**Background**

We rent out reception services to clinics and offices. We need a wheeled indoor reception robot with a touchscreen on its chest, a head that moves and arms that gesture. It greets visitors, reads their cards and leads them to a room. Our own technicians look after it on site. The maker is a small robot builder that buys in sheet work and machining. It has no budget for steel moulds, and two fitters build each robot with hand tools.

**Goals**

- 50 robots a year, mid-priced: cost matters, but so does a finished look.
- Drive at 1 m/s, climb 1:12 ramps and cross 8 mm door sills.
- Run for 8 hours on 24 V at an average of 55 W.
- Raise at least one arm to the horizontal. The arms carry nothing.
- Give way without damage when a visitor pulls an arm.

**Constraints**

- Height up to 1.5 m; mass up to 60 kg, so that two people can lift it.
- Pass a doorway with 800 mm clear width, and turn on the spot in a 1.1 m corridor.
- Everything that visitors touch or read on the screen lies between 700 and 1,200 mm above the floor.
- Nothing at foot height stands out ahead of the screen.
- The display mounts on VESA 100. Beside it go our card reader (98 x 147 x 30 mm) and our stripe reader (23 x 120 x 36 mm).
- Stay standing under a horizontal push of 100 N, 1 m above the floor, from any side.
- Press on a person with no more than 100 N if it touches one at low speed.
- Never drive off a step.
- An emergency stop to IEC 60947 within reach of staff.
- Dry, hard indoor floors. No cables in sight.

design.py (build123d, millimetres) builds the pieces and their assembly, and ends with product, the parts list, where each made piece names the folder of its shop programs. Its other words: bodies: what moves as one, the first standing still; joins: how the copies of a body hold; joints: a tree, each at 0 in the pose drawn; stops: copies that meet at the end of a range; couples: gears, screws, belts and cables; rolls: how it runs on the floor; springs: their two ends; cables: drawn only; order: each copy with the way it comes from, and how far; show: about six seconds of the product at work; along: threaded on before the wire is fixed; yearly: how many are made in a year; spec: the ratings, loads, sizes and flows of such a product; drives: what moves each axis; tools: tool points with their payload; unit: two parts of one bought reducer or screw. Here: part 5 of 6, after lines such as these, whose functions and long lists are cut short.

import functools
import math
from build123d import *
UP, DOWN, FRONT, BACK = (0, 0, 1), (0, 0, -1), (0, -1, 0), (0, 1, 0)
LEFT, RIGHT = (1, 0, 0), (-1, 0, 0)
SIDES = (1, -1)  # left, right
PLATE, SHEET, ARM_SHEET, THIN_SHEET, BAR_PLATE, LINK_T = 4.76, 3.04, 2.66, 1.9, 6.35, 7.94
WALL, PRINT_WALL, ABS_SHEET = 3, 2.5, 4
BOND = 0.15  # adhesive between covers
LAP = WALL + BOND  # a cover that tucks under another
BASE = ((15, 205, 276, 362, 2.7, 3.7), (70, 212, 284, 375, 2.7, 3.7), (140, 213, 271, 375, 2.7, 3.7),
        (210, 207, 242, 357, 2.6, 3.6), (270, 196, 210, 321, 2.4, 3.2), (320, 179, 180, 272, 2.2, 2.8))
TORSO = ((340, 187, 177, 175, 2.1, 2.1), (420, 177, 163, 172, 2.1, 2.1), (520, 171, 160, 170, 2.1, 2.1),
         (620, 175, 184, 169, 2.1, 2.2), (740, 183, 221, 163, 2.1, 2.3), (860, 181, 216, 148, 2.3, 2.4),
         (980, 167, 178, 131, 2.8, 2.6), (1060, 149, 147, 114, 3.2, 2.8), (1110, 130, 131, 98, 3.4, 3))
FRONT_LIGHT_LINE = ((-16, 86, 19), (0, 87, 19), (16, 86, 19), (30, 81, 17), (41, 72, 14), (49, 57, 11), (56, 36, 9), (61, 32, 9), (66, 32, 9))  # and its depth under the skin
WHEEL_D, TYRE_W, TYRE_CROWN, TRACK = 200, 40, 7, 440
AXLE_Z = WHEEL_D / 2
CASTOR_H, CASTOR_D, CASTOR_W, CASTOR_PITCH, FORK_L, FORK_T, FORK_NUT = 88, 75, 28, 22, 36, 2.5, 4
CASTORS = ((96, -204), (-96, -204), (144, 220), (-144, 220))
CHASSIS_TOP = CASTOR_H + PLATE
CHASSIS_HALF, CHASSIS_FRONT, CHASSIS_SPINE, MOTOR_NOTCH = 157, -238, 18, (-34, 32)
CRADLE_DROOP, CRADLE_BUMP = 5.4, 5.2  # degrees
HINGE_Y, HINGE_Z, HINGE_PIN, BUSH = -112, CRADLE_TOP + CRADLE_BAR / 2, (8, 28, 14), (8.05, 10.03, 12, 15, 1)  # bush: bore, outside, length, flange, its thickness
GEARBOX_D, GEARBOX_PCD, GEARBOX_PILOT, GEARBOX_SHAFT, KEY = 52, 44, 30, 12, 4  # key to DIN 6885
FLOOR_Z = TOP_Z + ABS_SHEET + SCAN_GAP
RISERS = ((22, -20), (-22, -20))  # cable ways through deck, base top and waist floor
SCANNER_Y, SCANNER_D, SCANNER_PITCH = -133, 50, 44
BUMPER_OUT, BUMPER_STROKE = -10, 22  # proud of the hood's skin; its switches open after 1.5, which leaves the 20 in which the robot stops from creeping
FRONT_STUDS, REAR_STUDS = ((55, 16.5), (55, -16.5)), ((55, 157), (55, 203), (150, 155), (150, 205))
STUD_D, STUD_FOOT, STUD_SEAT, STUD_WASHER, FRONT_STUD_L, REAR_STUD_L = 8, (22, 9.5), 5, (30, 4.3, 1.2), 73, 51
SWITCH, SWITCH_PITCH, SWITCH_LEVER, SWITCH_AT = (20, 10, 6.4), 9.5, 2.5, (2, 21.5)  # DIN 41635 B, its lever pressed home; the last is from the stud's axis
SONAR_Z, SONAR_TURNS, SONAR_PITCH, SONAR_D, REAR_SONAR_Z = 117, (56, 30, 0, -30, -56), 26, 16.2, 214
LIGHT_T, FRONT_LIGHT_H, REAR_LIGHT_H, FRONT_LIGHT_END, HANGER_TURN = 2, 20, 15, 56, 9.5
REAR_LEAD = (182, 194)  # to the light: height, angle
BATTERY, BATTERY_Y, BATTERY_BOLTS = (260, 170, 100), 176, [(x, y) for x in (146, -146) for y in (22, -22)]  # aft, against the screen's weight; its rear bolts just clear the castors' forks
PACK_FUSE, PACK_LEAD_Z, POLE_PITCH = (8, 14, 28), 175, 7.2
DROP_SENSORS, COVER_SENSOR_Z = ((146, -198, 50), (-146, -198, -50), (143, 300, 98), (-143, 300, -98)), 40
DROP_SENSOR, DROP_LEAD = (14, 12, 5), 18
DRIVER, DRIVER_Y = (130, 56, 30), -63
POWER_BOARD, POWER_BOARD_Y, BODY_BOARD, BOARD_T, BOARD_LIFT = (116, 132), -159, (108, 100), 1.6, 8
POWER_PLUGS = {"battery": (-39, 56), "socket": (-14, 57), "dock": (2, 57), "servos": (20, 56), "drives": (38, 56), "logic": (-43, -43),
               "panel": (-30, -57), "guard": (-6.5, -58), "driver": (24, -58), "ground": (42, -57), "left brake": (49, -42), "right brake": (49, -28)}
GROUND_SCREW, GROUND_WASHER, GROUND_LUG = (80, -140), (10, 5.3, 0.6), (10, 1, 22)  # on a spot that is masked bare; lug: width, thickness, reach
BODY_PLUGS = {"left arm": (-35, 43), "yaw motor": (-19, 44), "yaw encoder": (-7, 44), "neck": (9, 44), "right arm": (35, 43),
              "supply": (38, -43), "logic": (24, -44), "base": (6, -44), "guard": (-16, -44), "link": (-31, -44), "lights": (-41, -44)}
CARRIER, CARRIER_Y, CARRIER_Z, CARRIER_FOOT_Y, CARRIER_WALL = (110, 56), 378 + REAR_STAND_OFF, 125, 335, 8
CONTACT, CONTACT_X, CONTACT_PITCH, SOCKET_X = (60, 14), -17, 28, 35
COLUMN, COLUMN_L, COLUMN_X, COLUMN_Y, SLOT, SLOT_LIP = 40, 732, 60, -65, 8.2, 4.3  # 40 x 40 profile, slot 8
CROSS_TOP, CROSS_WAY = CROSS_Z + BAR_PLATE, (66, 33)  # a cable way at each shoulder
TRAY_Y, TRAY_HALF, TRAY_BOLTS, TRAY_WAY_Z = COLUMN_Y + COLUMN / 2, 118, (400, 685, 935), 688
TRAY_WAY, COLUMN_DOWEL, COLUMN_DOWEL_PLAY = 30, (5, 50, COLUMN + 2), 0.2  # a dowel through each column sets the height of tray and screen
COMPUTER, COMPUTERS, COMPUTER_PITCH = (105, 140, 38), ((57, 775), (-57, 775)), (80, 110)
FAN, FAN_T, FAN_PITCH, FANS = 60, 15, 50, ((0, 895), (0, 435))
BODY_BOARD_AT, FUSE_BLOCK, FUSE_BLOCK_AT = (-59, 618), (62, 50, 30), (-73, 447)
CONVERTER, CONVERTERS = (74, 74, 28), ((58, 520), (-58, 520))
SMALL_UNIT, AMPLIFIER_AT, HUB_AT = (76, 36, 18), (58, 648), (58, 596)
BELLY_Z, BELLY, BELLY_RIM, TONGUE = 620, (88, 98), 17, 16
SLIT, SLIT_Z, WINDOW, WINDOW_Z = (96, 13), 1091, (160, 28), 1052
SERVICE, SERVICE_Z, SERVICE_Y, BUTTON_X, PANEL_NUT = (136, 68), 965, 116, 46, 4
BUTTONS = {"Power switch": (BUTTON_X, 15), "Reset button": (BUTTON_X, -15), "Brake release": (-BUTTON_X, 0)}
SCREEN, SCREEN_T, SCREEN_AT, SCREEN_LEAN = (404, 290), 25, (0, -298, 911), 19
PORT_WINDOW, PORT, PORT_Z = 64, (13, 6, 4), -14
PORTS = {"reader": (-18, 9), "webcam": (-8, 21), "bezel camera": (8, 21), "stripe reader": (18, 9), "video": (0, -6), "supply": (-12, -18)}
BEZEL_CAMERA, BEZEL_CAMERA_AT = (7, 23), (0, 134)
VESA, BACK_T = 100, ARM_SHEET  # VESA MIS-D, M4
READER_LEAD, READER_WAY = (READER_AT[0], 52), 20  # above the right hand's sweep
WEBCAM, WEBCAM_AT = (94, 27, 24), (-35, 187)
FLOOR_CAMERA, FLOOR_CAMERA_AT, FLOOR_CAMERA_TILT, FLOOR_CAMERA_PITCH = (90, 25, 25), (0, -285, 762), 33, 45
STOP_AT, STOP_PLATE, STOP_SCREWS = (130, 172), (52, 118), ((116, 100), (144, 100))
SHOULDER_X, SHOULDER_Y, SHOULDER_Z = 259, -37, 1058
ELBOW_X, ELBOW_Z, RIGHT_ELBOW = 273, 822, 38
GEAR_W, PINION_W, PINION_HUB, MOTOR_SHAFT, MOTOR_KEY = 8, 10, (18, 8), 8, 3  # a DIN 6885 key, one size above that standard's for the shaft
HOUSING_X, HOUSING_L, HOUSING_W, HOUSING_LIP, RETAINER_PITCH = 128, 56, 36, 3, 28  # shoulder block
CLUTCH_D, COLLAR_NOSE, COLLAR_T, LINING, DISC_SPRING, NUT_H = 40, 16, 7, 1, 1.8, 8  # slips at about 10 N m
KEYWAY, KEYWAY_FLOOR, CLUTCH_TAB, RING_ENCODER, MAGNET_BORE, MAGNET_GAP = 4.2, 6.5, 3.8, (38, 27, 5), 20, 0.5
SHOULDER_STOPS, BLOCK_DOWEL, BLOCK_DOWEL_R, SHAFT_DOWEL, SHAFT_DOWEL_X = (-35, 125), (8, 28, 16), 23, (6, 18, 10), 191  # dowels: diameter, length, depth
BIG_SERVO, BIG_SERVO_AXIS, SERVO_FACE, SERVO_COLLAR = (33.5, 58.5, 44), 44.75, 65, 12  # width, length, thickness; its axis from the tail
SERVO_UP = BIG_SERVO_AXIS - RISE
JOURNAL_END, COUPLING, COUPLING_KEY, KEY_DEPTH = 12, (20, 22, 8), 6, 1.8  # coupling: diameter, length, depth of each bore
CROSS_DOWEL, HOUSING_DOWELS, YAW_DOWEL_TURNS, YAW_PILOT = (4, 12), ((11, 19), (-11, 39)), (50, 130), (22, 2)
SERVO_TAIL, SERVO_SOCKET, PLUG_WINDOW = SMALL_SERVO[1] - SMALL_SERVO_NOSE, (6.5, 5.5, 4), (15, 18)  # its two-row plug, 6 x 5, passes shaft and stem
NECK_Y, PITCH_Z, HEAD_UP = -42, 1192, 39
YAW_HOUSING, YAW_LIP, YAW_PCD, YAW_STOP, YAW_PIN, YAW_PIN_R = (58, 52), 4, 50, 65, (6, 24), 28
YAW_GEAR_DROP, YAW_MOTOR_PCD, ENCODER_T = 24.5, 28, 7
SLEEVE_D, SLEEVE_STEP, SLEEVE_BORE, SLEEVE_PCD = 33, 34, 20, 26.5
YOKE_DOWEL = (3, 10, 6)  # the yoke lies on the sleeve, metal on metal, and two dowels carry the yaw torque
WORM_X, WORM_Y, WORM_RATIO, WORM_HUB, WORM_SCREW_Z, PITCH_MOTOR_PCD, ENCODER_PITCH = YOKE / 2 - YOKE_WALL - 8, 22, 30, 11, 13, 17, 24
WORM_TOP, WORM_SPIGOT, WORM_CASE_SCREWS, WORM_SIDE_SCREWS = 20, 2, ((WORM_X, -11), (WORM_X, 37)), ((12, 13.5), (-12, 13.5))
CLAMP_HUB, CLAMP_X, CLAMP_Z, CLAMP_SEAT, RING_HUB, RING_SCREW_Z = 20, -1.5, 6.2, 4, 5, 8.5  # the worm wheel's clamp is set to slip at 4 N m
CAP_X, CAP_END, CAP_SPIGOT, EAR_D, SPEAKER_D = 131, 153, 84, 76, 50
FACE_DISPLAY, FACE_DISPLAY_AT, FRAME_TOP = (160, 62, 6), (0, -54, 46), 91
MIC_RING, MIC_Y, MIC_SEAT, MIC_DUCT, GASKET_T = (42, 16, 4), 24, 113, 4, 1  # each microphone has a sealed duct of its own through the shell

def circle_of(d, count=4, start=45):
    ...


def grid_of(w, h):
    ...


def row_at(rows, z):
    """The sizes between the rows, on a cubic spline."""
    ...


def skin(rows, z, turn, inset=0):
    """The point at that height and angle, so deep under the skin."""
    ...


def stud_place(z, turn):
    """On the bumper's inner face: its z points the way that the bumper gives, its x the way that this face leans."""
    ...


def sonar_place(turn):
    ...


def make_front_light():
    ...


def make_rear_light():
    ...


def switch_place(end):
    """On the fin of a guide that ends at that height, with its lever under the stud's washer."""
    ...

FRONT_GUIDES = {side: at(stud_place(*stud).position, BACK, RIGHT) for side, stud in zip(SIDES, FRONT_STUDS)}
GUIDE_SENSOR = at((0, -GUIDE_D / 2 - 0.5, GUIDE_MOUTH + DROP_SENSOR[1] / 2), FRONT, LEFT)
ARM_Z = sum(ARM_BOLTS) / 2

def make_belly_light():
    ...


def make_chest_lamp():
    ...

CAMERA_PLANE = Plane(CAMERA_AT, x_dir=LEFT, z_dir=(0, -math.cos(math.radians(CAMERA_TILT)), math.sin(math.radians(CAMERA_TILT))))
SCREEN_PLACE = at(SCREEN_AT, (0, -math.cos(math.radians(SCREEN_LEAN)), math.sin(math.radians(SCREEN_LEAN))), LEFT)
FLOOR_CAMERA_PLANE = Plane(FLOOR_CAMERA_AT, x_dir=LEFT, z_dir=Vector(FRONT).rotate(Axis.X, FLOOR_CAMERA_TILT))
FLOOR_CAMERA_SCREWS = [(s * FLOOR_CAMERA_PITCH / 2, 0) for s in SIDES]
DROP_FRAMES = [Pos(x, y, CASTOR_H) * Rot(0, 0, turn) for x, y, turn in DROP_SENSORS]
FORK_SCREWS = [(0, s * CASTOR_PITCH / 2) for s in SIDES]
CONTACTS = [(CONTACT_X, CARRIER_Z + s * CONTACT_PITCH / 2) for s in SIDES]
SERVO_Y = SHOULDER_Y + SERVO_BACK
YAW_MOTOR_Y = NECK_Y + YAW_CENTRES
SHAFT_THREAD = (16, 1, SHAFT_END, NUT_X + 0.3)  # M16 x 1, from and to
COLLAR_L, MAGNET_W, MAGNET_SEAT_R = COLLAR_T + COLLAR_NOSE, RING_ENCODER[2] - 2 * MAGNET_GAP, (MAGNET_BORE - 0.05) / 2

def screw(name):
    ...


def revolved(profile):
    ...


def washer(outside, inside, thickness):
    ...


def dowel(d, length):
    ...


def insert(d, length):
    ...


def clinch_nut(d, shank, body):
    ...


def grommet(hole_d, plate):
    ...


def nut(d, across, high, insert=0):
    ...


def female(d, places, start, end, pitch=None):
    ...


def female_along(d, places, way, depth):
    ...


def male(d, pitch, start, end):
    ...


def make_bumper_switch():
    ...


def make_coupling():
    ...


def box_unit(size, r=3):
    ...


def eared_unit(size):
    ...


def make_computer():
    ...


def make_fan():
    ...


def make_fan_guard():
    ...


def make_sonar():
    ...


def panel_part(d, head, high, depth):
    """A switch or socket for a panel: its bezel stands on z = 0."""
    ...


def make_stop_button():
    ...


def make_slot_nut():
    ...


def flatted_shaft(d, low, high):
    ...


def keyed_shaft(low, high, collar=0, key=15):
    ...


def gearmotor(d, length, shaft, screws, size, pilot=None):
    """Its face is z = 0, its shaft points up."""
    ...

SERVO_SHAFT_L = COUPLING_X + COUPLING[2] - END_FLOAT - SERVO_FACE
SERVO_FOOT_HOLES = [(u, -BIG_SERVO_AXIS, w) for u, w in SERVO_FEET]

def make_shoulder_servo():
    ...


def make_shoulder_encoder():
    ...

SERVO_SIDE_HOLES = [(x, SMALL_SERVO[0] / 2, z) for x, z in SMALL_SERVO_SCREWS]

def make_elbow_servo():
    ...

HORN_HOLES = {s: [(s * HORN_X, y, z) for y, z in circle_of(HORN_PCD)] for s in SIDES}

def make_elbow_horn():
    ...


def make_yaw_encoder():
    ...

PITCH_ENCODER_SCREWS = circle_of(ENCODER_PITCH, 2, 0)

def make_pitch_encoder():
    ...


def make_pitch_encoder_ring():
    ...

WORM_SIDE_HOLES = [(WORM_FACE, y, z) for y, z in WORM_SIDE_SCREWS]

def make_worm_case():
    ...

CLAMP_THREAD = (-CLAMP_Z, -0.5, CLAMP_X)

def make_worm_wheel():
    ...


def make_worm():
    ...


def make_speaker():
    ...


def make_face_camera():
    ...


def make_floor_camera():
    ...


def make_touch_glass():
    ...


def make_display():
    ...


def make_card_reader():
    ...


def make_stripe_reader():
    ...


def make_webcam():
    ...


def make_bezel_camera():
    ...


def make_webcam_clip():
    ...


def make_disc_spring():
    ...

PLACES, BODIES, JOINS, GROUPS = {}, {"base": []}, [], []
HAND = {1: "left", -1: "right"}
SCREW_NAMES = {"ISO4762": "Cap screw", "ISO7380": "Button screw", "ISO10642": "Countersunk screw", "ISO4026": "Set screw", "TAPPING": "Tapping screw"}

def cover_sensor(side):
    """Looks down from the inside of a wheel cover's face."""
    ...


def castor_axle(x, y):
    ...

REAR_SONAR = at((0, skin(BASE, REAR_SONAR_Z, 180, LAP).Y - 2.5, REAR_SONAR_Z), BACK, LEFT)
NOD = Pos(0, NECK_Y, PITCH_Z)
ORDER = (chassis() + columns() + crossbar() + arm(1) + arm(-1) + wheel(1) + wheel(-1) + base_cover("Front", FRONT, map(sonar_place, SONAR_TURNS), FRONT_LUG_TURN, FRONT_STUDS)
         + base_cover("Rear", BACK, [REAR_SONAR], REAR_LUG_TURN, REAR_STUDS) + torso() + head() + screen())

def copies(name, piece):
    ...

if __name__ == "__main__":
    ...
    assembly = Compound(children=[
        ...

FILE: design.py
        *copies("Sonar", make_sonar()),  # Sonar
        *copies("Bumper switch", make_bumper_switch()),  # Bumper switch
        *copies("Front light", make_front_light()),  # Front light
        *copies("Rear light", make_rear_light()),  # Rear light
        *copies("Belly light", make_belly_light()),  # Belly light
        *copies("Chest lamp", make_chest_lamp()),  # Chest lamp
        *copies("Charge socket", panel_part(16, 20, 3, 25)),  # Charge socket
        *copies("Stop button", make_stop_button()),  # Stop button
        *copies("Power switch", panel_part(19, 22, 2, 35)),  # Power switch
        *copies("Reset button", panel_part(19, 22, 2, 35)),  # Reset button
        *copies("Brake release", panel_part(19, 22, 2, 35)),  # Brake release
        *copies("Panel nut M16", nut(16, 19, PANEL_NUT)),  # Panel nut M16
        *copies("Panel nut M19", nut(19, 22, PANEL_NUT)),  # Panel nut M19
        *copies("Panel nut M22", nut(22, 26, PANEL_NUT)),  # Panel nut M22
        *copies("Slot nut", make_slot_nut()),  # Slot nut
        *copies("Column dowel", dowel(*COLUMN_DOWEL[:2])),  # Column dowel
        *copies("Computer", make_computer()),  # Computer
        *copies("Fan", make_fan()),  # Fan
        *copies("Fan guard", make_fan_guard()),  # Fan guard
        *copies("Grommet 12", grommet(12, PLATE)),  # Grommet 12
        *copies("Grommet 12 thick", grommet(12, LINK_T)),  # Grommet 12 thick
        *copies("Grommet 16", grommet(16, BAR_PLATE)),  # Grommet 16
        *copies("Grommet 18", grommet(18, BAR_PLATE)),  # Grommet 18
        *copies("Grommet 22", grommet(22, BAR_PLATE)),  # Grommet 22
        *copies("Grommet 30", grommet(TRAY_WAY, SHEET)),  # Grommet 30
        *copies("Grommet 64", grommet(PORT_WINDOW, BACK_T + ARM_SHEET)),  # Grommet 64
        *copies("Servo converter", eared_unit(CONVERTER)),  # Servo converter
        *copies("Logic converter", eared_unit(CONVERTER)),  # Logic converter
        *copies("Fuse block", eared_unit(FUSE_BLOCK)),  # Fuse block
        *copies("Amplifier", eared_unit(SMALL_UNIT)),  # Amplifier
        *copies("USB hub", eared_unit(SMALL_UNIT)),  # USB hub
        *copies("Shoulder servo", make_shoulder_servo()),  # Shoulder servo
        *copies("Shoulder servo shaft", keyed_shaft(-6, SERVO_SHAFT_L, SERVO_COLLAR, COUPLING_KEY)),  # Shoulder servo shaft
        *copies("Coupling", make_coupling()),  # Coupling
        *copies("Coupling key", box_unit((MOTOR_KEY, MOTOR_KEY, COUPLING_KEY), 0.2)),  # Coupling key
        *copies("Shoulder encoder", make_shoulder_encoder()),  # Shoulder encoder
        *copies("Shoulder encoder ring", washer(RING_ENCODER[1] - 1, MAGNET_BORE, MAGNET_W)),  # Shoulder encoder ring
        *copies("Block dowel", dowel(*BLOCK_DOWEL[:2])),  # Block dowel
        *copies("Shaft dowel", dowel(*SHAFT_DOWEL[:2])),  # Shaft dowel
        *copies("Cross dowel", dowel(*CROSS_DOWEL)),  # Cross dowel
        *copies("Yoke dowel", dowel(*YOKE_DOWEL[:2])),  # Yoke dowel
        *copies("Clutch lining", washer(CLUTCH_D, 17.5, LINING)),  # Clutch lining
        *copies("Disc spring", make_disc_spring()),  # Disc spring
        *copies("Clutch nut", nut(16, 24, NUT_H)),  # Clutch nut
        *copies("Elbow servo", make_elbow_servo()),  # Elbow servo
        *copies("Elbow horn", make_elbow_horn()),  # Elbow horn
        *copies("Yaw motor", gearmotor(36, 62, MOTOR_SHAFT, circle_of(YAW_MOTOR_PCD), 3, YAW_PILOT)),  # Yaw motor
        *copies("Yaw motor shaft", keyed_shaft(-6, 25)),  # Yaw motor shaft
        *copies("Yaw encoder", make_yaw_encoder()),  # Yaw encoder
        *copies("Yaw encoder ring", washer(38, SLEEVE_D + 0.05, ENCODER_T - 1)),  # Yaw encoder ring
        *copies("Stop pin", dowel(*YAW_PIN)),  # Stop pin
        *copies("Pitch motor", gearmotor(22, 50, 4, circle_of(PITCH_MOTOR_PCD, 2, 0), 2.5)),  # Pitch motor
        *copies("Pitch motor shaft", flatted_shaft(4, -6, 30)),  # Pitch motor shaft
        *copies("Worm case", make_worm_case()),  # Worm case
        *copies("Worm", make_worm()),  # Worm
        *copies("Worm wheel", make_worm_wheel()),  # Worm wheel
        *copies("Pitch encoder", make_pitch_encoder()),  # Pitch encoder
        *copies("Pitch encoder ring", make_pitch_encoder_ring()),  # Pitch encoder ring
        *copies("Face display", box_unit(FACE_DISPLAY, 2)),  # Face display
        *copies("Face camera", make_face_camera()),  # Face camera
        *copies("Microphone ring", washer(*MIC_RING)),  # Microphone ring
        *copies("Speaker", make_speaker()),  # Speaker
        *copies("Floor camera", make_floor_camera()),  # Floor camera
        *copies("Touch glass", make_touch_glass()),  # Touch glass
        *copies("Display", make_display()),  # Display
        *copies("Clinch nut M4", clinch_nut(4, 5.4, 7.9)),  # Clinch nut M4
        *copies("Clinch nut M5", clinch_nut(5, 6.4, 8.7)),  # Clinch nut M5
        *copies("Insert M3", insert(3, 6)),  # Insert M3
        *copies("Insert M4", insert(4, 8)),  # Insert M4
        *copies("Card reader", make_card_reader()),  # Card reader
        *copies("Stripe reader", make_stripe_reader()),  # Stripe reader
        *copies("Bezel camera", make_bezel_camera()),  # Bezel camera
        *copies("Webcam", make_webcam()),  # Webcam
        *copies("Webcam lens", revolved([(0, 0), (7, 0), (7, 1.5), (0, 2.5, -30)])),  # Webcam lens
        *copies("Webcam clip", make_webcam_clip()),  # Webcam clip
        *copies("Countersunk screw M4x12", screw("ISO10642 M4x12")),  # Countersunk screw M4x12
        *copies("Countersunk screw M5x12", screw("ISO10642 M5x12")),  # Countersunk screw M5x12
        *copies("Set screw M3x4", screw("ISO4026 M3x4")),  # Set screw M3x4
        *copies("Set screw M4x5", screw("ISO4026 M4x5")),  # Set screw M4x5
        *copies("Set screw M4x12", screw("ISO4026 M4x12")),  # Set screw M4x12
        *copies("Cap screw M2.5x6", screw("ISO4762 M2.5x6")),  # Cap screw M2.5x6
        *copies("Cap screw M3x8", screw("ISO4762 M3x8")),  # Cap screw M3x8
        *copies("Cap screw M3x10", screw("ISO4762 M3x10")),  # Cap screw M3x10
        *copies("Cap screw M3x12", screw("ISO4762 M3x12")),  # Cap screw M3x12
        *copies("Cap screw M3x14", screw("ISO4762 M3x14")),  # Cap screw M3x14
        *copies("Cap screw M3x16", screw("ISO4762 M3x16")),  # Cap screw M3x16
        *copies("Cap screw M4x10", screw("ISO4762 M4x10")),  # Cap screw M4x10
        *copies("Cap screw M4x14", screw("ISO4762 M4x14")),  # Cap screw M4x14
        *copies("Cap screw M4x16", screw("ISO4762 M4x16")),  # Cap screw M4x16
        *copies("Cap screw M4x60", screw("ISO4762 M4x60")),  # Cap screw M4x60
        *copies("Cap screw M5x10", screw("ISO4762 M5x10")),  # Cap screw M5x10
        *copies("Cap screw M5x12", screw("ISO4762 M5x12")),  # Cap screw M5x12
        *copies("Cap screw M5x16", screw("ISO4762 M5x16")),  # Cap screw M5x16
        *copies("Cap screw M5x35", screw("ISO4762 M5x35")),  # Cap screw M5x35
        *copies("Cap screw M5x40", screw("ISO4762 M5x40")),  # Cap screw M5x40
        *copies("Cap screw M5x65", screw("ISO4762 M5x65")),  # Cap screw M5x65
        *copies("Cap screw M6x16", screw("ISO4762 M6x16")),  # Cap screw M6x16
        *copies("Cap screw M6x80", screw("ISO4762 M6x80")),  # Cap screw M6x80
        *copies("Cap screw M8x25", screw("ISO4762 M8x25")),  # Cap screw M8x25
        *copies("Button screw M2.5x6", screw("ISO7380 M2.5x6")),  # Button screw M2.5x6
        *copies("Button screw M2.5x10", screw("ISO7380 M2.5x10")),  # Button screw M2.5x10
        *copies("Button screw M3x6", screw("ISO7380 M3x6")),  # Button screw M3x6
        *copies("Button screw M3x8", screw("ISO7380 M3x8")),  # Button screw M3x8
        *copies("Button screw M3x10", screw("ISO7380 M3x10")),  # Button screw M3x10
        *copies("Button screw M3x12", screw("ISO7380 M3x12")),  # Button screw M3x12
        *copies("Button screw M3x16", screw("ISO7380 M3x16")),  # Button screw M3x16
        *copies("Button screw M4x8", screw("ISO7380 M4x8")),  # Button screw M4x8
        *copies("Button screw M4x10", screw("ISO7380 M4x10")),  # Button screw M4x10
        *copies("Button screw M4x12", screw("ISO7380 M4x12")),  # Button screw M4x12
        *copies("Button screw M4x25", screw("ISO7380 M4x25")),  # Button screw M4x25
        *copies("Button screw M5x8", screw("ISO7380 M5x8")),  # Button screw M5x8
        *copies("Button screw M5x12", screw("ISO7380 M5x12")),  # Button screw M5x12
        *copies("Tapping screw 2.2x13", screw("TAPPING 2.2x13")),  # Tapping screw 2.2x13
        *copies("Tapping screw 2.9x9.5", screw("TAPPING 2.9x9.5")),  # Tapping screw 2.9x9.5
        *copies("Tapping screw 3.5x9.5", screw("TAPPING 3.5x9.5")),  # Tapping screw 3.5x9.5
        *copies("Tapping screw 3.5x13", screw("TAPPING 3.5x13")),  # Tapping screw 3.5x13
        *copies("Tapping screw 3.5x16", screw("TAPPING 3.5x16")),  # Tapping screw 3.5x16
        *copies("Tapping screw 3.5x19", screw("TAPPING 3.5x19")),  # Tapping screw 3.5x19
        *copies("Tapping screw 4.2x16", screw("TAPPING 4.2x16")),  # Tapping screw 4.2x16
    ])

WHITE, BLACK, BLUE = "#f3f3ef paint", "#111214 paint", "#5a55f0 plastic"
STEEL, ALLOY, SHEET_ALLOY = "mild steel S235", "aluminium 6061-T6", "aluminium 5052-H32"
DRIVE_MOTOR = "brushless planetary gear motor 24 V 100 W, 30:1, with spring brake and encoder"
SHOULDER_SERVO = "bus servo 12 V, 273:1, 3.2 N m, 5 N m peak, with absolute encoder"
ELBOW_SERVO = "bus servo 12 V, 250:1, 2 N m, 4 N m peak, with absolute encoder, horn and idler"
YAW_MOTOR, PITCH_MOTOR = "planetary gear motor 36 mm, 12 V 6 W, 100:1, 0.6 N m", "planetary gear motor 22 mm, 12 V 8 W, 19:1, 0.17 N m"
WORM_SET, CASTOR = "shaft-mounted worm reducer 30:1, self-locking, with spigot and clamp hub", "rigid castor with double omni wheel 75 mm, two M5 nuts, 40 kg"
YAW_ENCODER, PITCH_ENCODER = "absolute ring encoder 12 bit, 5 V, bore 33", "absolute ring encoder 12 bit, 5 V, bore 8"
TOUCHSCREEN, WEB_CAMERA = "touch display 15.6 inch, 12 V 9 W, with a USB hub of 4 ports", "web camera with clip, USB 5 V"
# The way it gives, its studs, the number of its first spring and washer, and its first stud and guide
BUMPERS = (("front bumper", BACK, FRONT_STUDS, 1, "Front bumper stud-1", "Front guide left-1"), ("rear bumper", FRONT, REAR_STUDS, len(FRONT_STUDS) + 1, "Bumper stud-1", "Rear guide-1"))


def made(folder, material, finish, **more):
    return {"folder": folder, "material": material, "finish": finish, **more}


def bought(name, grams, finish="black plastic", **more):
    return {"bought": name, "grams": grams, "finish": finish, **more}


def hinge(name, fixed, moves, point, axis, span=None, **more):
    return {"name": name, "type": "hinge", "on": fixed, "moves": moves, "at": list(point), "axis": list(axis), **({"range": list(span)} if span else {}), **more}


def arm_joints(side, shoulder_range, elbow_range):
    hand = HAND[side]
    return [hinge(f"{hand} shoulder", "base", f"{hand} upper arm", (side * SHOULDER_X, SHOULDER_Y, SHOULDER_Z), RIGHT, shoulder_range),
            hinge(f"{hand} shoulder rotor", "base", f"{hand} shoulder rotor", (side * SERVO_FACE, SERVO_Y, SHOULDER_Z + SERVO_UP), RIGHT),
            hinge(f"{hand} elbow", f"{hand} upper arm", f"{hand} forearm", (side * ELBOW_X, SHOULDER_Y, ELBOW_Z), RIGHT, elbow_range)]


def driven(joint, fixed, moving, k, rated, peak, speed, **more):
    return {"joint": joint, "by": [f"{fixed}-{k}", f"{moving}-{k}"], "rated": rated, "peak": peak, "speed": speed, **more}


POLES = ("red rubber", "black rubber")


def cable(d, *way, finish="black rubber"):
    """Straight runs with bends of more than three diameters; a body's name stands before the corners that it carries."""
    body, corners = "base", []
    for item in way:
        body, corners = (item, corners) if isinstance(item, str) else (body, corners + [(body, Vector(item))])
    runs = [(b - a).normalized() for (_, a), (_, b) in zip(corners, corners[1:])]
    through = [(*corners[0], runs[0])]
    for (body, corner), a, b in zip(corners[1:], runs, runs[1:]):
        back = 3.2 * d * math.tan(math.radians(a.get_angle(b)) / 2)
        through += [(body, corner - a * back, a), (body, corner + b * back, b)] if back > 0.5 else [(body, corner, a)]
    through.append((*corners[-1], runs[-1]))
    return {"d": d, "finish": finish, "through": [[body, [round(v, 2) for v in p], [round(v, 3) for v in w]] for body, p, w in through]}


def pair(*way, apart=(0.6, 0, 0.6)):
    """A red and a black lead, side by side."""
    return [cable(1.4, *(p if isinstance(p, str) else Vector(p) + Vector(apart) * s for p in way), finish=colour) for s, colour in zip(SIDES, POLES)]


def local(frame, *points):
    return [(frame * Pos(*p)).position for p in points]


def power_plug(name, height, aside=0):
    x, y = POWER_PLUGS[name]
    return [(x + aside, POWER_BOARD_Y + y, z) for z in (CHASSIS_TOP + BOARD_LIFT + BOARD_T, height)]


def on_tray(place, depth, lane, aside=0, up=0):
    """Leaves a unit on the board tray toward the back, as far as a lane of the harness."""
    return [(aside - place[0], y, place[1] + up) for y in (TRAY_Y + SHEET + depth, lane)]

def body_plug(name, lane):
    return on_tray([a + b for a, b in zip(BODY_BOARD_AT, BODY_PLUGS[name])], BOARD_LIFT + BOARD_T, lane)


def port(x, lane, end):
    """Into a computer's lower (-1) or upper (1) edge."""
    z = COMPUTERS[0][1] + end * COMPUTER[1] / 2
    return [(x, lane, z + end * 34), (x, -14, z + end * 18), (x, -14, z)]


def riser(side, aside, back, low):
    x, y = RISERS[0]
    return [(side * x + aside, y + back, z) for z in (low, FLOOR_Z + 28)]


def base_cables():
    driver, sonars = CHASSIS_TOP + DRIVER[2], [sonar_place(turn) for turn in SONAR_TURNS]
    sonar = lambda place, aside: local(place, (aside, 6, -36), (aside, 6, -18))
    socket, motor = CARRIER_Y - 25, lambda x, high: ["cradle", (x, 0, high), (x, 0, AXLE_Z + 24)]
    listed = [cable(5.5, *power_plug("battery", PACK_LEAD_Z, s * POLE_PITCH / 2), (POWER_PLUGS["battery"][0] + s * POLE_PITCH / 2, BATTERY_Y - BATTERY[1] / 2 - PACK_FUSE[1] * (s > 0), PACK_LEAD_Z), finish=colour)
              for s, colour in zip(SIDES, POLES)]
    listed += [cable(3, *power_plug("dock", 230, s * 2.5), (x, 305 + 4 * s, 230), (x, 305 + 4 * s, z), (x, CARRIER_Y, z), finish=colour) for s, colour, (x, z) in zip(SIDES, POLES, CONTACTS)]
    listed += [cable(6, *power_plug("socket", 222), (SOCKET_X, 305, 222), (SOCKET_X, 305, CARRIER_Z - 2), (SOCKET_X, socket, CARRIER_Z - 2)),
               cable(3, (SOCKET_X + 1, socket, CARRIER_Z + 5), (SOCKET_X + 1, 318, CARRIER_Z + 5), (45, 318, 210), (28, -72, 210), (28, -72, driver)),
               cable(6, *power_plug("drives", 160), (40, -55, 160), (40, -55, driver)), cable(3, *power_plug("driver", 150), (10, -80, 150), (10, -80, driver)),
               *(cable(7, (s * 56, -70, driver), (s * 56, -70, 185), *motor(s * 56, 185)) for s in SIDES),
               *(cable(3.5, *power_plug(f"{hand} brake", 195), *motor(s * 44, 195)) for s, hand in HAND.items()),
               cable(6, *power_plug("servos", 245), *riser(1, 4, -3, 245), (-58, 20, 420), *on_tray(CONVERTERS[0], CONVERTER[2], 20, 0, -25)[::-1]),
               cable(5, *power_plug("logic", 235), *riser(1, -4.5, -3, 235), (34, 12, 420), *on_tray(CONVERTERS[1], CONVERTER[2], 12, -22, -25)[::-1]),
               cable(6, *power_plug("panel", 205), *riser(1, 0, 5, 205), (0, 45, 420), (0, 45, SERVICE_Z), (0, SERVICE_Y - 45, SERVICE_Z)),
               *(cable(3.5, (x / 9, SERVICE_Y - 45, SERVICE_Z + z / 3), (x / 9, 55, SERVICE_Z + z / 3), (x, 55, SERVICE_Z + z), (x, SERVICE_Y - 35, SERVICE_Z + z)) for x, z in BUTTONS.values()),
               cable(4, (-14, -70, driver), (-14, -70, 258), *riser(-1, -4, -4, 258), (-100, 2, 420), *port(-100, 2, -1)),
               cable(4, (-18, SCANNER_Y + 28, 300), *riser(-1, 4, -4, 300), (-30, 8, 420), *on_tray(HUB_AT, SMALL_UNIT[2], 8, 28)[::-1]),
               cable(4, *body_plug("guard", 46), (20, 46, 430), *riser(-1, 4.5, 4, 214)[::-1], *power_plug("guard", 214)[::-1]),
               cable(6, *body_plug("base", 28), (44, 28, 430), *riser(-1, -3, 4, 192)[::-1], (-70, -195, 192), (-30, -205, 140), *local(sonars[2], (-4, 0, -46), (-4, 0, -18)))]
    lug = Vector(GROUND_SCREW[0], GROUND_SCREW[1] - GROUND_LUG[2], CHASSIS_TOP + 4)
    listed.append(cable(5.5, *power_plug("ground", 150), (lug.X, lug.Y - 20, 150), lug - Vector(0, 20), lug))
    listed += [cable(3, *sonar(a, -17)[::-1], *sonar(b, 17)) for a, b in zip(sonars, sonars[1:])]
    for frame, place in zip(DROP_FRAMES, [sonars[0], sonars[-1], REAR_SONAR, REAR_SONAR]):
        aside = math.copysign(7, frame.position.X)
        listed.append(cable(2, *local(frame, (0, DROP_SENSOR[1] / 2, -3), (0, DROP_LEAD, -3), (0, DROP_LEAD, max(18, place.position.Z - CASTOR_H - 40))), *local(place, (aside, -2, -27), (aside, -2, -18))))
    for s, place in zip(SIDES, (sonars[0], sonars[-1])):
        x = cover_sensor(s).position.X
        listed.append(cable(2, (x, 0, COVER_SENSOR_Z), (x, 0, 222), (s * 140, 0, 222), (s * 140, -100, 215), *sonar(place, s * 11)))
    listed.append(cable(4, *sonar(sonars[0], 17)[::-1], (128, -100, 230), (128, 100, 230), (8, 270, 238), *sonar(REAR_SONAR, 0)))
    for (s, frame), place in zip(FRONT_GUIDES.items(), sonars[1:]):  # switch and drop sensor, up past the chassis' front edge
        x, y = frame.position.X, CHASSIS_FRONT - 5
        start = local(frame * switch_place(FRONT_STUD_L), (0, 2, SWITCH[2]), (0, 2, SWITCH[2] + 9))
        listed += pair(*start, (start[1].X, y, start[1].Z), (start[1].X, y, 100), *sonar(place, -11), apart=(0.6, 0.6, 0.6))
        start = local(frame * GUIDE_SENSOR, (0, DROP_SENSOR[1] / 2, 3), (0, DROP_LEAD, 3))
        listed.append(cable(2, *start, (x - s * 24, start[1].Y, start[1].Z), (x - s * 24, y, 62), (x - s * 24, y, 102), *sonar(sonars[2], s * 7)))
    z, depth = row_at(FRONT_LIGHT_LINE, 3)
    start = skin(BASE, z + FRONT_LIGHT_H / 2 - 2, 3, depth - LIGHT_T / 2)
    listed += pair(start, start + Vector(0, 0, 4.6), start + Vector(0, 24, 4.6), *sonar(sonars[2], 11))
    start = skin(BASE, *REAR_LEAD, LAP - BOND)
    listed += pair(start, start + Vector(0, -18), start + Vector(0, -18, 15), *sonar(REAR_SONAR, -11))
    for z, turn in REAR_STUDS:  # up behind the chassis' rear edge
        stud, x = stud_place(z, turn), math.copysign(61, 180 - turn)
        start = local(stud * switch_place(REAR_STUD_L), (0, 2, SWITCH[2]), (0, 2, SWITCH[2] + 9), (0, 42, SWITCH[2] + 9))  # and round the end of the stud's stroke
        rise = [(x, start[2].Y, 80), (x, 354, 80), (x, 354, 105)] if z < CASTOR_H else [(x, start[2].Y, 175)]
        listed += pair(*start, *rise, (x, 338, 180), *sonar(REAR_SONAR, math.copysign(15, x)))
    return listed


def torso_cables():
    fused = lambda lane, aside, up: on_tray(FUSE_BLOCK_AT, FUSE_BLOCK[2], lane, aside, up)
    hub = lambda lane, aside: on_tray(HUB_AT, SMALL_UNIT[2], lane, aside)[::-1]
    amplifier = lambda lane, aside: on_tray(AMPLIFIER_AT, SMALL_UNIT[2], lane, aside)[::-1]
    fans = [on_tray(place, FAN_T, -8, 28.5, 12)[::-1] for place in FANS]
    belly_top, lamp = skin(TORSO, BELLY_Z + BELLY[1] - BELLY_RIM + 3, 0, 11.5), skin(TORSO, SLIT_Z, 0, 9)
    rear, behind = -SCREEN_T - BACK_T, lambda *places: local(SCREEN_PLACE, *((*place, -48) for place in places))
    plugged = lambda name, out=-48: local(SCREEN_PLACE, (*PORTS[name], out), (*PORTS[name], PORT_Z + PORT[2]))
    return [cable(5, *on_tray(CONVERTERS[1], CONVERTER[2], 10, 20, -25), *fused(10, 5, 0)[::-1]),
            cable(4, *fused(6, 24, 16), (108, 6, 640), *port(108, 6, -1)), cable(4, *fused(40, -8, -16), (-86, 40, 640), *port(-86, 26, -1)),
            cable(3, *fused(2, -24, 16), (-60, 2, 565), *hub(2, -2)), cable(3, *fused(14, -24, 0), (-70, 14, 615), *amplifier(14, -12)),
            *pair(*fused(-3, -24, -16), *fans[1]), *pair(*fused(16, -8, 16), (48, 16, 870), *fans[0]), cable(3, *fused(18, 8, 16), *body_plug("logic", 18)[::-1]),
            cable(3.5, *fused(32, 24, -16), (-8, 32, 640), (-8, 6, TRAY_WAY_Z), (-8, -120, TRAY_WAY_Z), (-7, -120, ARM_Z - 3), (-7, -222, ARM_Z - 3), *plugged("supply", -38)),
            cable(4, *local(FLOOR_CAMERA_PLANE.location, *((FLOOR_CAMERA[0] / 2 + out, 0, -FLOOR_CAMERA[2] / 2) for out in (0, 22))), (8, -236, 850), (8, -230, ARM_Z - 3), (8, -120, ARM_Z - 3),
                  (8, -120, TRAY_WAY_Z - 3), (8, 6, TRAY_WAY_Z - 3), (-20, 22, 650), *port(-44, 22, -1)),
            cable(6, *on_tray(CONVERTERS[0], CONVERTER[2], 22, 20, 22), *body_plug("supply", 22)[::-1]),
            cable(3.5, *body_plug("link", 9), (20, 9, 575), *hub(14, 14)), cable(4, *hub(20, -24)[::-1], (-72, 20, 640), *port(-72, 14, -1)),
            cable(3, *amplifier(6, 20)[::-1], *port(16, 6, -1)), cable(5, (-40, -14, 845), (-40, -14, 865), (-40, 30, 865), (40, 30, 865), (40, -14, 865), (40, -14, 845)),
            cable(3, *body_plug("lights", 0), (0, 0, 640), (0, 0, TRAY_WAY_Z - 8), (0, -130, TRAY_WAY_Z - 8), belly_top + Vector(0, 20), belly_top),
            *pair(belly_top + Vector(4, 0), belly_top + Vector(4, 18), (30, -130, 760), (30, -103, 960), (30, -103, 1075), lamp + Vector(12, 14), lamp + Vector(12, 0)),
            cable(7, (28, -14, 705), (28, -14, 668), (28, 40, 668), (0, 40, 732), (0, -2, TRAY_WAY_Z + 4), (0, -120, TRAY_WAY_Z + 4), (0, -120, ARM_Z), (0, -228, ARM_Z), *plugged("video", -36)),
            cable(3.5, *local(SCREEN_PLACE, (*READER_LEAD, PORT[2] - SCREEN_T)), *behind(READER_LEAD, (-110, 76), (-30, 76)), *plugged("reader")),
            cable(3, *local(SCREEN_PLACE, (175, 8, rear - 4)), *behind((175, 8), (110, 76), (30, 76)), *plugged("stripe reader")),
            cable(3, *local(SCREEN_PLACE, (*WEBCAM_AT, -2 - WEBCAM[2])), *behind(WEBCAM_AT), *plugged("webcam")),
            cable(2, *local(SCREEN_PLACE, (*BEZEL_CAMERA_AT, -BEZEL_CAMERA[1])), *behind(BEZEL_CAMERA_AT), *plugged("bezel camera")),
            cable(3.5, (0, SERVICE_Y - 45, SERVICE_Z + 7.5), (0, 40, SERVICE_Z + 7.5), (-28, 20, 975), (-28, -112, 975), (-4, -112, ARM_Z + 7.5), (-4, -236, ARM_Z + 7.5),
                  *local(SCREEN_PLACE, (*STOP_AT, rear - 63), (*STOP_AT, rear - 45)))]  # from one stop button to the other


def arm_cables(side):
    hand, (x, y), top = HAND[side], CROSS_WAY, SHOULDER_Z + SERVO_UP + BIG_SERVO[1] - BIG_SERVO_AXIS
    x, stem, encoder = side * (x + 3), (side * ELBOW_X, SHOULDER_Y), side * (HOUSING_X - SHEET - RING_ENCODER[2] / 2)
    return [cable(5, *body_plug(f"{hand} arm", y + 2), (x, y + 2, 900), (x, y + 2, 1052), (side * (SERVO_FACE - 8), SERVO_Y + BIG_SERVO[0] / 2, 1052)),
            cable(4, (side * 56, SERVO_Y, top), (side * 56, SERVO_Y, top + 14), (side * 119, SERVO_Y + 3, top + 14), (side * 119, SERVO_Y + 3, SHOULDER_Z), (encoder, SHOULDER_Y + RING_ENCODER[0] / 2, SHOULDER_Z)),
            cable(5, (side * 44, SERVO_Y, top), (side * 44, SERVO_Y, top + 18), (side * 44, SHOULDER_Y, top + 18), (side * 44, SHOULDER_Y, SHOULDER_Z), f"{hand} upper arm",
                  (side * 284, SHOULDER_Y, SHOULDER_Z), (side * 284, SHOULDER_Y, 990), (*stem, 955), (*stem, ELBOW_Z + SERVO_TAIL - SERVO_SOCKET[2]))]


def head_cables():
    x, y = CROSS_WAY
    neck = lambda aside, back: [(aside, NECK_Y + back, 972), "neck", *local(NOD, (aside, back, -21))]
    face = lambda aside, up: local(NOD, (aside, FACE_DISPLAY_AT[1] + 22, FACE_DISPLAY_AT[2] + up), (aside, FACE_DISPLAY_AT[1], FACE_DISPLAY_AT[2] + up))
    speaker = lambda s: local(NOD, (s * 62, -14, HEAD_UP), (s * 62, 14, HEAD_UP), (s * 110, 14, HEAD_UP), (s * 118, 1.5, HEAD_UP), (s * (CAP_END - PRINT_WALL - 18), 1.5, HEAD_UP))
    return [cable(3, *body_plug("yaw motor", y + 4), (x - 3, y + 4, 900), (x - 3, y + 4, 1102), (6, YAW_MOTOR_Y, 1102), (6, YAW_MOTOR_Y, CROSS_TOP + 62)),
            cable(3, *body_plug("yaw encoder", y - 4), (x - 3, y - 4, 900), (x - 3, y - 4, 1108), (18, NECK_Y + 18, 1108), (18, NECK_Y + 18, CROSS_TOP + YAW_HOUSING[1] + ENCODER_T)),
            cable(3.5, *body_plug("neck", 12), (14, 12, 972), *neck(0, 3.5), *local(NOD, (-6, 35, -11), (-8, 48, 20), (-8, 48, 60), (WORM_X, WORM_Y + 11, 60))),
            cable(2, "neck", *local(NOD, (WORM_X - 11, WORM_Y, 60), (-16, WORM_Y, 60), (-16, 47, 45), (-16, 47, 5), (-16, 14, 5))),
            cable(4, *port(60, 4, 1)[::-1], (60, 4, 930), (4, -8, 972), *neck(2.3, -2), *local(NOD, (0, -36, -12)), "head", *local(NOD, (2.3, -28, 16)), *face(2.3, 0)),
            cable(3, *on_tray(AMPLIFIER_AT, SMALL_UNIT[2], 10, 32), (-14, 10, 972), *neck(-3, -1.5), *local(NOD, (-3, -24, -14)), "head", *local(NOD, (-16, -30, 4), (-45, -30, 4), (-62, -30, HEAD_UP)), *speaker(-1)),
            *pair("head", *local(NOD, (-CAP_END + PRINT_WALL + 18, -2, HEAD_UP), (-118, -2, HEAD_UP), (-112, -24, HEAD_UP - 6), (-70, -24, 5), (62, -24, 5), (62, -26, HEAD_UP)), *speaker(1), apart=(0, 0.6, 0.6)),
            cable(2, "head", *face(-4, 3)[::-1], *local(NOD, (-4, -36, 100)), *local(NOD * CAMERA_PLANE.location, (-4, 0, -32), (-4, 0, -22))),
            cable(3, "head", *face(-3, -3)[::-1], *local(NOD, (-12, -30, 72), (-12, -30, MIC_SEAT - 3), (-12, MIC_Y - 17.3, MIC_SEAT - 3)))]


product = {
    "name": "Reception robot with chest touchscreen",
    "yearly": 50,
    "pieces": {
        "Front skirt": made("front_skirt", "ABS", BLACK),
        "Rear skirt": made("rear_skirt", "ABS", BLACK),
        "Front hood": made("front_hood", "ABS", WHITE),
        "Rear hood": made("rear_hood", "ABS", WHITE),
        "Front bumper": made("front_bumper", "ABS", WHITE),
        "Rear bumper": made("rear_bumper", "ABS", WHITE),
        "Wheel cover": made("wheel_cover", "ABS", WHITE),
        "Chest front": made("chest_front", "ABS", WHITE),
        "Chest back": made("chest_back", "ABS", WHITE),
        "Waist front": made("waist_front", "ABS", WHITE),
        "Waist back": made("waist_back", "ABS", WHITE),
        "Wheel ring": made("wheel_ring", "ABS", "black plastic"),
        "Screen bezel": made("screen_bezel", "ABS", "black plastic"),
        "Base top": made("base_top", "ABS", "#e6e6e2 plastic"),
        "Waist floor": made("waist_floor", "ABS", "#e6e6e2 plastic"),
        "Speaker lid": made("speaker_lid", "ABS", "black plastic"),
        "Microphone gasket": made("microphone_gasket", "foam", "black rubber"),
        "Belly ring": made("belly_ring", "resin", BLUE),
        "Chest light": made("chest_light", "resin", BLUE),
        "Belly disc": made("belly_disc", "resin", "#8d8fa3 translucent plastic"),
        "Sensor window": made("sensor_window", "resin", "#24262b translucent plastic"),
        "Visor": made("visor", "resin", "#08090b translucent plastic"),
        "Palm ring": made("palm_ring", "resin", "#3fb6c4 plastic"),
        "Camera bezel": made("camera_bezel", "PA12", "#b9bcc0 paint"),
        "Wheel cap": made("wheel_cap", "PA12", WHITE),
        "Upper arm inner": made("upper_arm_inner", "PA12", WHITE),
        "Upper arm outer left": made("upper_arm_outer_left", "PA12", WHITE),
        "Upper arm outer right": made("upper_arm_outer_right", "PA12", WHITE),
        "Forearm inner left": made("forearm_inner_left", "PA12", WHITE),
        "Forearm inner right": made("forearm_inner_right", "PA12", WHITE),
        "Forearm outer left": made("forearm_outer_left", "PA12", WHITE),
        "Forearm outer right": made("forearm_outer_right", "PA12", WHITE),
        "Palm cap": made("palm_cap", "PA12", WHITE),
        "Head cap": made("head_cap", "PA12", WHITE),
        "Head shell": made("head_shell", "PA12", WHITE),
        "Shoulder cup": made("shoulder_cup", "PA12", WHITE),
        "Chest panel": made("chest_panel", "PA12", BLACK),
        "Service panel": made("service_panel", "PA12", BLACK),
        "Shoulder hood": made("shoulder_hood", "PA12", BLACK),
        "Neck collar": made("neck_collar", "PA12", BLACK),
        "Shoulder deck": made("shoulder_deck", "resin", BLACK),
        "Arm trim left": made("arm_trim_left", "PA12", "#3a3c40 paint"),
        "Arm trim right": made("arm_trim_right", "PA12", "#3a3c40 paint"),
        "Front lug left": made("front_lug_left", "PA12", "dark grey plastic"),
        "Front lug right": made("front_lug_right", "PA12", "dark grey plastic"),
        "Rear lug left": made("rear_lug_left", "PA12", "dark grey plastic"),
        "Rear lug right": made("rear_lug_right", "PA12", "dark grey plastic"),
        "Base lug left": made("base_lug_left", "PA12", "dark grey plastic"),
        "Base lug right": made("base_lug_right", "PA12", "dark grey plastic"),
        "Cover bow": made("cover_bow", "PA12", "dark grey plastic"),
        "Bumper stud": made("bumper_stud", "PA12", "dark grey plastic"),
        "Front bumper stud": made("front_bumper_stud", "PA12", "dark grey plastic"),
        "Front guide left": made("front_guide_left", "PA12", "dark grey plastic"),
        "Front guide right": made("front_guide_right", "PA12", "dark grey plastic"),
        "Rear guide": made("rear_guide", "PA12", "dark grey plastic"),
        "Light carrier left": made("light_carrier_left", "PA12", "dark grey plastic"),
        "Light carrier right": made("light_carrier_right", "PA12", "dark grey plastic"),
        "Waist lug left": made("waist_lug_left", "PA12", "dark grey plastic"),
        "Waist lug right": made("waist_lug_right", "PA12", "dark grey plastic"),
        "Chest lug left": made("chest_lug_left", "PA12", "dark grey plastic"),
        "Chest lug right": made("chest_lug_right", "PA12", "dark grey plastic"),
        "Head frame": made("head_frame", "PA12", "dark grey plastic"),
        "Charge carrier": made("charge_carrier", "PA12", "dark grey plastic"),
        "Camera stand": made("camera_stand", "PA12", "dark grey plastic"),
        "Chassis": made("chassis", STEEL, BLACK),
        "Cradle": made("cradle", STEEL, BLACK),
        "Deck": made("deck", STEEL, BLACK),
        "Battery tray": made("battery_tray", STEEL, BLACK),
        "Battery strap": made("battery_strap", STEEL, BLACK),
        "Screen arm": made("screen_arm", STEEL, BLACK),
        "Screen bracket": made("screen_bracket", STEEL, BLACK),
        "Stop plate": made("stop_plate", STEEL, "#f5c400 paint"),
        "Screen back": made("screen_back", SHEET_ALLOY, BLACK),
        "Board tray": made("board_tray", SHEET_ALLOY, "aluminium"),
        "Forearm link": made("forearm_link", SHEET_ALLOY, "aluminium"),
        "Drive block": made("drive_block", ALLOY, "aluminium"),
        "Wheel": made("wheel", ALLOY, "aluminium"),
        "Deck post": made("deck_post", ALLOY, "aluminium"),
        "Bridge": made("bridge", ALLOY, "aluminium"),
        "Pivot block": made("pivot_block", ALLOY, "aluminium"),
        "Cradle bar": made("cradle_bar", ALLOY, "aluminium"),
        "Crossbar": made("crossbar", ALLOY, "aluminium"),
        "Shoulder block": made("shoulder_block", ALLOY, "aluminium"),
        "Pinion cheek": made("pinion_cheek", ALLOY, "aluminium"),
        "Bearing retainer": made("bearing_retainer", ALLOY, "aluminium"),
        "Shoulder spacer": made("shoulder_spacer", ALLOY, "aluminium"),
        "Shoulder hub": made("shoulder_hub", ALLOY, "aluminium"),
        "Arm link": made("arm_link", ALLOY, "aluminium"),
        "Yaw housing": made("yaw_housing", ALLOY, "aluminium"),
        "Neck sleeve": made("neck_sleeve", ALLOY, "aluminium"),
        "Yaw spacer": made("yaw_spacer", ALLOY, "aluminium"),
        "Neck yoke": made("neck_yoke", ALLOY, "aluminium"),
        "Pitch plate": made("pitch_plate", ALLOY, "aluminium"),
        "Column": made("column", "aluminium 6063-T6", "aluminium"),
        "Elbow link": made("elbow_link", ALLOY, "polished aluminium"),
        "Motor plate": made("motor_plate", STEEL, "zinc steel"),
        "Clutch washer": made("clutch_washer", "stainless steel 304", "stainless steel"),
        "Axle": made("axle", "steel C45", "blackened steel"),
        "Clutch collar": made("clutch_collar", "steel C45", "blackened steel"),
        "Shoulder gear": made("shoulder_gear", "steel C45", "blackened steel"),
        "Shoulder pinion": made("shoulder_pinion", "steel C45", "blackened steel"),
        "Pinion": made("pinion", "steel C45", "blackened steel"),
        "Yaw gear": made("yaw_gear", "steel C45", "blackened steel"),
        "Shoulder shaft": made("shoulder_shaft", "steel C45", "blackened steel", threads=male(*SHAFT_THREAD)),
        "Nod pin": made("nod_pin", "stainless steel 303", "stainless steel"),
        "Cradle spring": made("cradle_spring", "spring steel", "steel"),
        "Bumper spring": made("bumper_spring", "spring steel", "steel"),
        "Charge contact": made("charge_contact", "brass C260", "nickel"),
        "Power board": made("power_board", "FR4", "green"),
        "Body board": made("body_board", "FR4", "green"),
        "Drive motor": bought(DRIVE_MOTOR, 1850, threads=female(4, circle_of(GEARBOX_PCD), 0, -10)),
        "Drive motor shaft": bought(DRIVE_MOTOR, 47, "steel"),
        "Tyre": bought("solid tyre 200 x 40", 290, "black rubber", material="rubber"),
        "Castor fork": bought(CASTOR, 110, "zinc steel", threads=female(5, FORK_SCREWS, 0, -FORK_T - FORK_NUT)),
        "Castor wheel": bought(CASTOR, 130, "dark grey plastic"),
        "Stop washer": bought("extra large washer ISO 7094 M6, 22 x 6.6 x 2", 5.4, "zinc steel"),
        "Bump pad": bought("self-adhesive rubber buffer 12 x 6, 80 Shore A", 0.8, "black rubber", material="rubber"),
        "Cradle bush": bought("flanged plain bearing, self-lubricating, 8 x 10 x 12", 3, "bronze"),
        "Hinge pin": bought("hardened dowel pin ISO 8734 8 x 28", 11, "steel"),
        "Spring guide": bought("steel spacer 10 x 6.4 x 64", 23, "zinc steel"),
        "Stud washer": bought("mudguard washer 30 x 4.3 x 1.2", 6.5, "zinc steel"),
        "Wheel bearing outer ring": {"bought": "BEARING 6004"},
        "Wheel bearing inner ring": {"bought": "BEARING 6004"},
        "Shoulder bearing outer ring": {"bought": "BEARING 6803"},
        "Shoulder bearing inner ring": {"bought": "BEARING 6803"},
        "Pinion bearing outer ring": bought("flanged ball bearing F6802, 15 x 24 x 5", 5.5, "steel"),
        "Pinion bearing inner ring": bought("flanged ball bearing F6802, 15 x 24 x 5", 2.5, "steel"),
        "Yaw bearing outer ring": bought("sealed ball bearing 6806, 30 x 42 x 7", 17, "steel"),
        "Yaw bearing inner ring": bought("sealed ball bearing 6806, 30 x 42 x 7", 9, "steel"),
        "Nod bearing outer ring": bought("flanged ball bearing F688, 8 x 16 x 5", 3, "steel"),
        "Nod bearing inner ring": bought("flanged ball bearing F688, 8 x 16 x 5", 1, "steel"),
        "Axle circlip": bought("circlip DIN 471 20", 1.2, "blackened steel", material="spring steel", flexible=True),
        "Sleeve circlip": bought("circlip DIN 471 30", 3, "blackened steel", material="spring steel", flexible=True),
        "Battery": bought("lithium iron phosphate battery pack 24 V 26 Ah with protection board, thermistor and 40 A terminal fuse", 6500, "blue plastic"),
        "Ground lug": bought("crimp ring terminal M5, 4 mm2", 2.5, "nickel"),
        "Toothed washer": bought("serrated lock washer DIN 6798 A 5.3", 0.3, "zinc steel"),
        "Battery pad": bought("self-adhesive foam strip 240 x 50 x 3", 5, "black rubber", material="foam"),
        "Wheel driver": bought("dual brushless motor driver 24 V 2 x 15 A, CAN, with brake output, enable and inhibit inputs and a braking resistor", 280, "aluminium"),
        "Drop sensor": bought("time-of-flight drop sensor 5 V, RS-485, addressable", 3),
        "Board spacer": bought("nylon spacer 6 x 3.2 x 8", 0.2, "white plastic", material="PA6"),
        "Lower spacer": bought("spacer 10 x 5.3 x 26", 4, "black paint", material=ALLOY),
        "Upper spacer": bought("spacer 10 x 5.3 x 25", 4, "black paint", material=ALLOY),
        "Laser scanner": bought("laser scanner 25 m, USB 5 V 2 W", 190, threads=female(3, grid_of(SCANNER_PITCH, SCANNER_PITCH), 0, 7)),
        "Sonar": bought("ultrasonic distance sensor 5 V, RS-485, addressable", 9, "#4a4c52 plastic"),
        "Bumper switch": bought("subminiature lever microswitch, gold contacts, 30 V 0.1 A", 2),
        "Front light": bought("blue LED strip in PVC, 12 V 2 W", 26, BLUE, material="PVC"),
        "Rear light": bought("blue LED strip in PVC, 12 V 3 W", 24, BLUE, material="PVC"),
        "Belly light": bought("side-bending blue LED strip, 12 V 2 W", 8, BLUE, material="PVC"),
        "Chest lamp": bought("blue LED module, 12 V 0.4 W", 4, BLUE, material="PVC"),
        "Charge socket": bought("charging socket M16, 3 poles, 10 A", 20, "nickel", threads=male(16, 1, 0, -14)),
        "Stop button": bought("emergency stop button 22 mm, 2 closed contacts, 24 V 3 A", 45, "red plastic", threads=male(22, 1, 0, -14)),
        "Power switch": bought("latching push switch 19 mm, 24 V 5 A", 22, "stainless steel", threads=male(19, 1, 0, -14)),
        "Reset button": bought("momentary push switch 19 mm, 24 V 5 A", 22, "stainless steel", threads=male(19, 1, 0, -14)),
        "Brake release": bought("momentary push switch 19 mm, 24 V 5 A", 22, "stainless steel", threads=male(19, 1, 0, -14)),
        "Panel nut M16": bought("panel nut M16 x 1", 4, "nickel", threads=female(16, [(0, 0)], 0, PANEL_NUT, 1)),
        "Panel nut M19": bought("panel nut M19 x 1", 4, "nickel", threads=female(19, [(0, 0)], 0, PANEL_NUT, 1)),
        "Panel nut M22": bought("panel nut M22 x 1", 5, "nickel", threads=female(22, [(0, 0)], 0, PANEL_NUT, 1)),
        "Slot nut": bought("slot nut 8, M5, with sprung ball", 10, "zinc steel", threads=female(5, [(0, 0)], -1, -SLOT_LIP - 5)),
        "Column dowel": {"bought": "ISO2338 5x50"},
        "Computer": bought("embedded computer 12 V 15 W", 650, "dark grey paint", threads=female(4, grid_of(*COMPUTER_PITCH), 0, 8)),
        "Fan": bought("fan 60 x 15, 12 V 1 W", 35),
        "Fan guard": bought("wire fan guard 60", 8, "chrome"),
        "Grommet 12": bought("grommet, hole 12, plate 5", 0.6, "black rubber", material="rubber"),
        "Grommet 12 thick": bought("grommet, hole 12, plate 8", 0.8, "black rubber", material="rubber"),
        "Grommet 16": bought("grommet, hole 16, plate 6", 1, "black rubber", material="rubber"),
        "Grommet 18": bought("grommet, hole 18, plate 6", 1.2, "black rubber", material="rubber"),
        "Grommet 22": bought("grommet, hole 22, plate 6", 1.4, "black rubber", material="rubber"),
        "Grommet 30": bought("grommet, hole 30, plate 3", 1.5, "black rubber", material="rubber"),
        "Grommet 64": bought("grommet, hole 64, plate 5", 4, "black rubber", material="rubber"),
        "Servo converter": bought("DC converter 24 V to 12 V 20 A", 300, "aluminium"),
        "Logic converter": bought("DC converter 24 V to 12 V 10 A", 260, "aluminium"),
        "Fuse block": bought("blade fuse block with minus bar, 8 ways, 12 V, fuses 1 to 3 A", 70),
        "Amplifier": bought("audio amplifier 12 V, 2 x 5 W", 60),
        "USB hub": bought("powered USB hub 12 V, 7 ports", 55),
        "Shoulder servo": bought(SHOULDER_SERVO, 150, threads=female_along(3, SERVO_FOOT_HOLES, BACK, 7)),
        "Shoulder servo shaft": bought(SHOULDER_SERVO, 10, "steel"),
        "Coupling": bought("Oldham coupling 20 x 22, steel hubs and bronze disc, keyed bores 8, 7 N m", 42, "stainless steel"),
        "Coupling key": bought("parallel key DIN 6885 B 3 x 3 x 6", 0.4, "steel"),
        "Shoulder encoder": bought("reading head of an absolute ring encoder, 12 bit, 12 V, RS-485", 10),
        "Shoulder encoder ring": bought("coded magnet ring 26 x 20 x 4", 5),
        "Block dowel": bought("hardened dowel pin ISO 8734 8 x 28", 11, "steel"),
        "Shaft dowel": bought("hardened dowel pin ISO 8734 6 x 18", 4, "steel"),
        "Cross dowel": {"bought": "ISO2338 4x12"},
        "Yoke dowel": {"bought": "ISO2338 3x10"},
        "Clutch lining": bought("friction lining 40 x 17.5 x 1", 2, "brown plastic"),
        "Disc spring": bought("disc spring DIN 2093 B 31.5 x 16.3 x 1.25, free height 2.15", 5.6, "blackened steel", material="spring steel"),
        "Clutch nut": {"bought": "ISO4035 M16x1"},
        "Elbow servo": bought(ELBOW_SERVO, 70, threads=female_along(2.5, SERVO_SIDE_HOLES, FRONT, 4)),
        "Elbow horn": bought(ELBOW_SERVO, 12, "aluminium", threads=[t for s in SIDES for t in female_along(2.5, HORN_HOLES[s], (-s, 0, 0), 4.9)]),
        "Yaw motor": bought(YAW_MOTOR, 230, "steel", threads=female(3, circle_of(YAW_MOTOR_PCD), 0, -6)),
        "Yaw motor shaft": bought(YAW_MOTOR, 12, "steel"),
        "Yaw encoder": bought(YAW_ENCODER, 20),
        "Yaw encoder ring": bought(YAW_ENCODER, 8),
        "Stop pin": bought("hardened dowel pin ISO 8734 6 x 24", 5, "steel"),
        "Pitch motor": bought(PITCH_MOTOR, 75, "steel", threads=female(2.5, circle_of(PITCH_MOTOR_PCD, 2, 0), 0, -6)),
        "Pitch motor shaft": bought(PITCH_MOTOR, 3, "steel"),
        "Worm case": bought(WORM_SET, 45, "aluminium", threads=female(3, WORM_CASE_SCREWS, WORM_TOP, WORM_TOP - 6) + female_along(3, WORM_SIDE_HOLES, RIGHT, 6.2)),
        "Worm": bought(WORM_SET, 20, "steel", threads=female_along(3, [(WORM_HUB / 2, 0, WORM_SCREW_Z)], RIGHT, 3.5)),
        "Worm wheel": bought(WORM_SET, 60, "brass", threads=female_along(3, [CLAMP_THREAD], FRONT, 7)),
        "Pitch encoder": bought(PITCH_ENCODER, 8, threads=female(2.5, PITCH_ENCODER_SCREWS, 0, 6)),
        "Pitch encoder ring": bought(PITCH_ENCODER, 3, threads=female_along(3, [(6.5, 0, RING_SCREW_Z)], RIGHT, 2.5)),
        "Face display": bought("bar display 6.8 inch, USB 5 V 1.5 W", 70),
        "Face camera": bought("binocular camera module 2 MP, USB 5 V", 20),
        "Microphone ring": bought("array of six microphones, USB 5 V", 10, "green plastic"),
        "Speaker": bought("speaker 50 mm, 4 ohm 5 W", 40),
        "Floor camera": bought("depth camera, 87 x 58 degrees, USB 5 V 2 W", 72, "dark grey paint", threads=female(3, FLOOR_CAMERA_SCREWS, -FLOOR_CAMERA[2], 5 - FLOOR_CAMERA[2])),
        "Touch glass": bought(TOUCHSCREEN, 200, "#0b0c0e plastic", material="glass"),
        "Display": bought(TOUCHSCREEN, 900, "#a9cdea plastic"),
        "Clinch nut M4": {"bought": "CLINCH M4"},
        "Clinch nut M5": {"bought": "CLINCH M5"},
        "Insert M3": {"bought": "INSERT M3x6"},
        "Insert M4": {"bought": "INSERT M4x8"},
        "Card reader": bought("card and code reader, USB 5 V", 260, threads=female(4, grid_of(40, 90), 0, 8)),
        "Stripe reader": bought("magnetic stripe reader, USB 5 V", 110),
        "Bezel camera": bought("barrel camera module 7 mm, USB 5 V", 3, "#4a4c52 plastic"),
        "Webcam": bought(WEB_CAMERA, 95, "#b4b7bb paint"),
        "Webcam lens": bought(WEB_CAMERA, 2),
        "Webcam clip": bought(WEB_CAMERA, 55),
        **{name: {"bought": f"{kind} {name.split()[-1]}"} for name in PLACES for kind, words in SCREW_NAMES.items() if name.startswith(words)},
        "Tapping screw 3.5x16": {"bought": "TAPPING 3.5x16", "finish": "blackened steel"},
    },
    "bodies": BODIES,
    "joins": JOINS,

    "joints": [
        hinge("cradle", "base", "cradle", (0, HINGE_Y, HINGE_Z), LEFT, (-CRADLE_DROOP, CRADLE_BUMP)),
        *(hinge(f"{hand} wheel", "cradle", f"{hand} wheel", (side * TRACK / 2, 0, AXLE_Z), LEFT) for side, hand in HAND.items()),
        *({"name": body, "type": "slide", "on": "base", "moves": body, "at": [0, *tuple(stud_place(*studs[0]).position)[1:]], "axis": list(way), "range": [0, BUMPER_STROKE]} for body, way, studs, *_ in BUMPERS),
        *(hinge(f"castor wheel {k}", "base", f"castor wheel {k}", castor_axle(x, y), LEFT) for k, (x, y) in enumerate(CASTORS, 1)),
        # The ranges below are the controller's. A hand can push on to the stops: yaw 66 each way, pitch -20 and 28, shoulders -35 and 125, elbows -21 and 118 from straight.
        hinge("head yaw", "base", "neck", (0, NECK_Y, CROSS_TOP), UP, (-60, 60)),
        hinge("yaw rotor", "base", "yaw rotor", (0, YAW_MOTOR_Y, CROSS_TOP), UP),
        hinge("head pitch", "neck", "head", (0, NECK_Y, PITCH_Z), RIGHT, (-15, 20)),
        hinge("pitch rotor", "neck", "pitch rotor", (WORM_X, NECK_Y + WORM_Y, PITCH_Z), UP),
        *arm_joints(1, (-30, 100), (0, 90)),
        *arm_joints(-1, (-30, 40), (-RIGHT_ELBOW, 90 - RIGHT_ELBOW)),  # built as the left one, but the card reader overhangs it: the straight arm meets it at 42, and the elbow must open as it rises
    ],
    "stops": [
        {"joint": "cradle", "at": -CRADLE_DROOP, "between": ["Cradle-1", "Stop washer-3"]},
        {"joint": "cradle", "at": CRADLE_BUMP, "between": ["Bump pad-1", "Chassis-1"]},
        *({"joint": body, "at": end, "between": [moving, fixed]} for body, _, _, n, stud, fixed in BUMPERS for end, moving in ((0, f"Stud washer-{n}"), (BUMPER_STROKE, stud))),
    ],
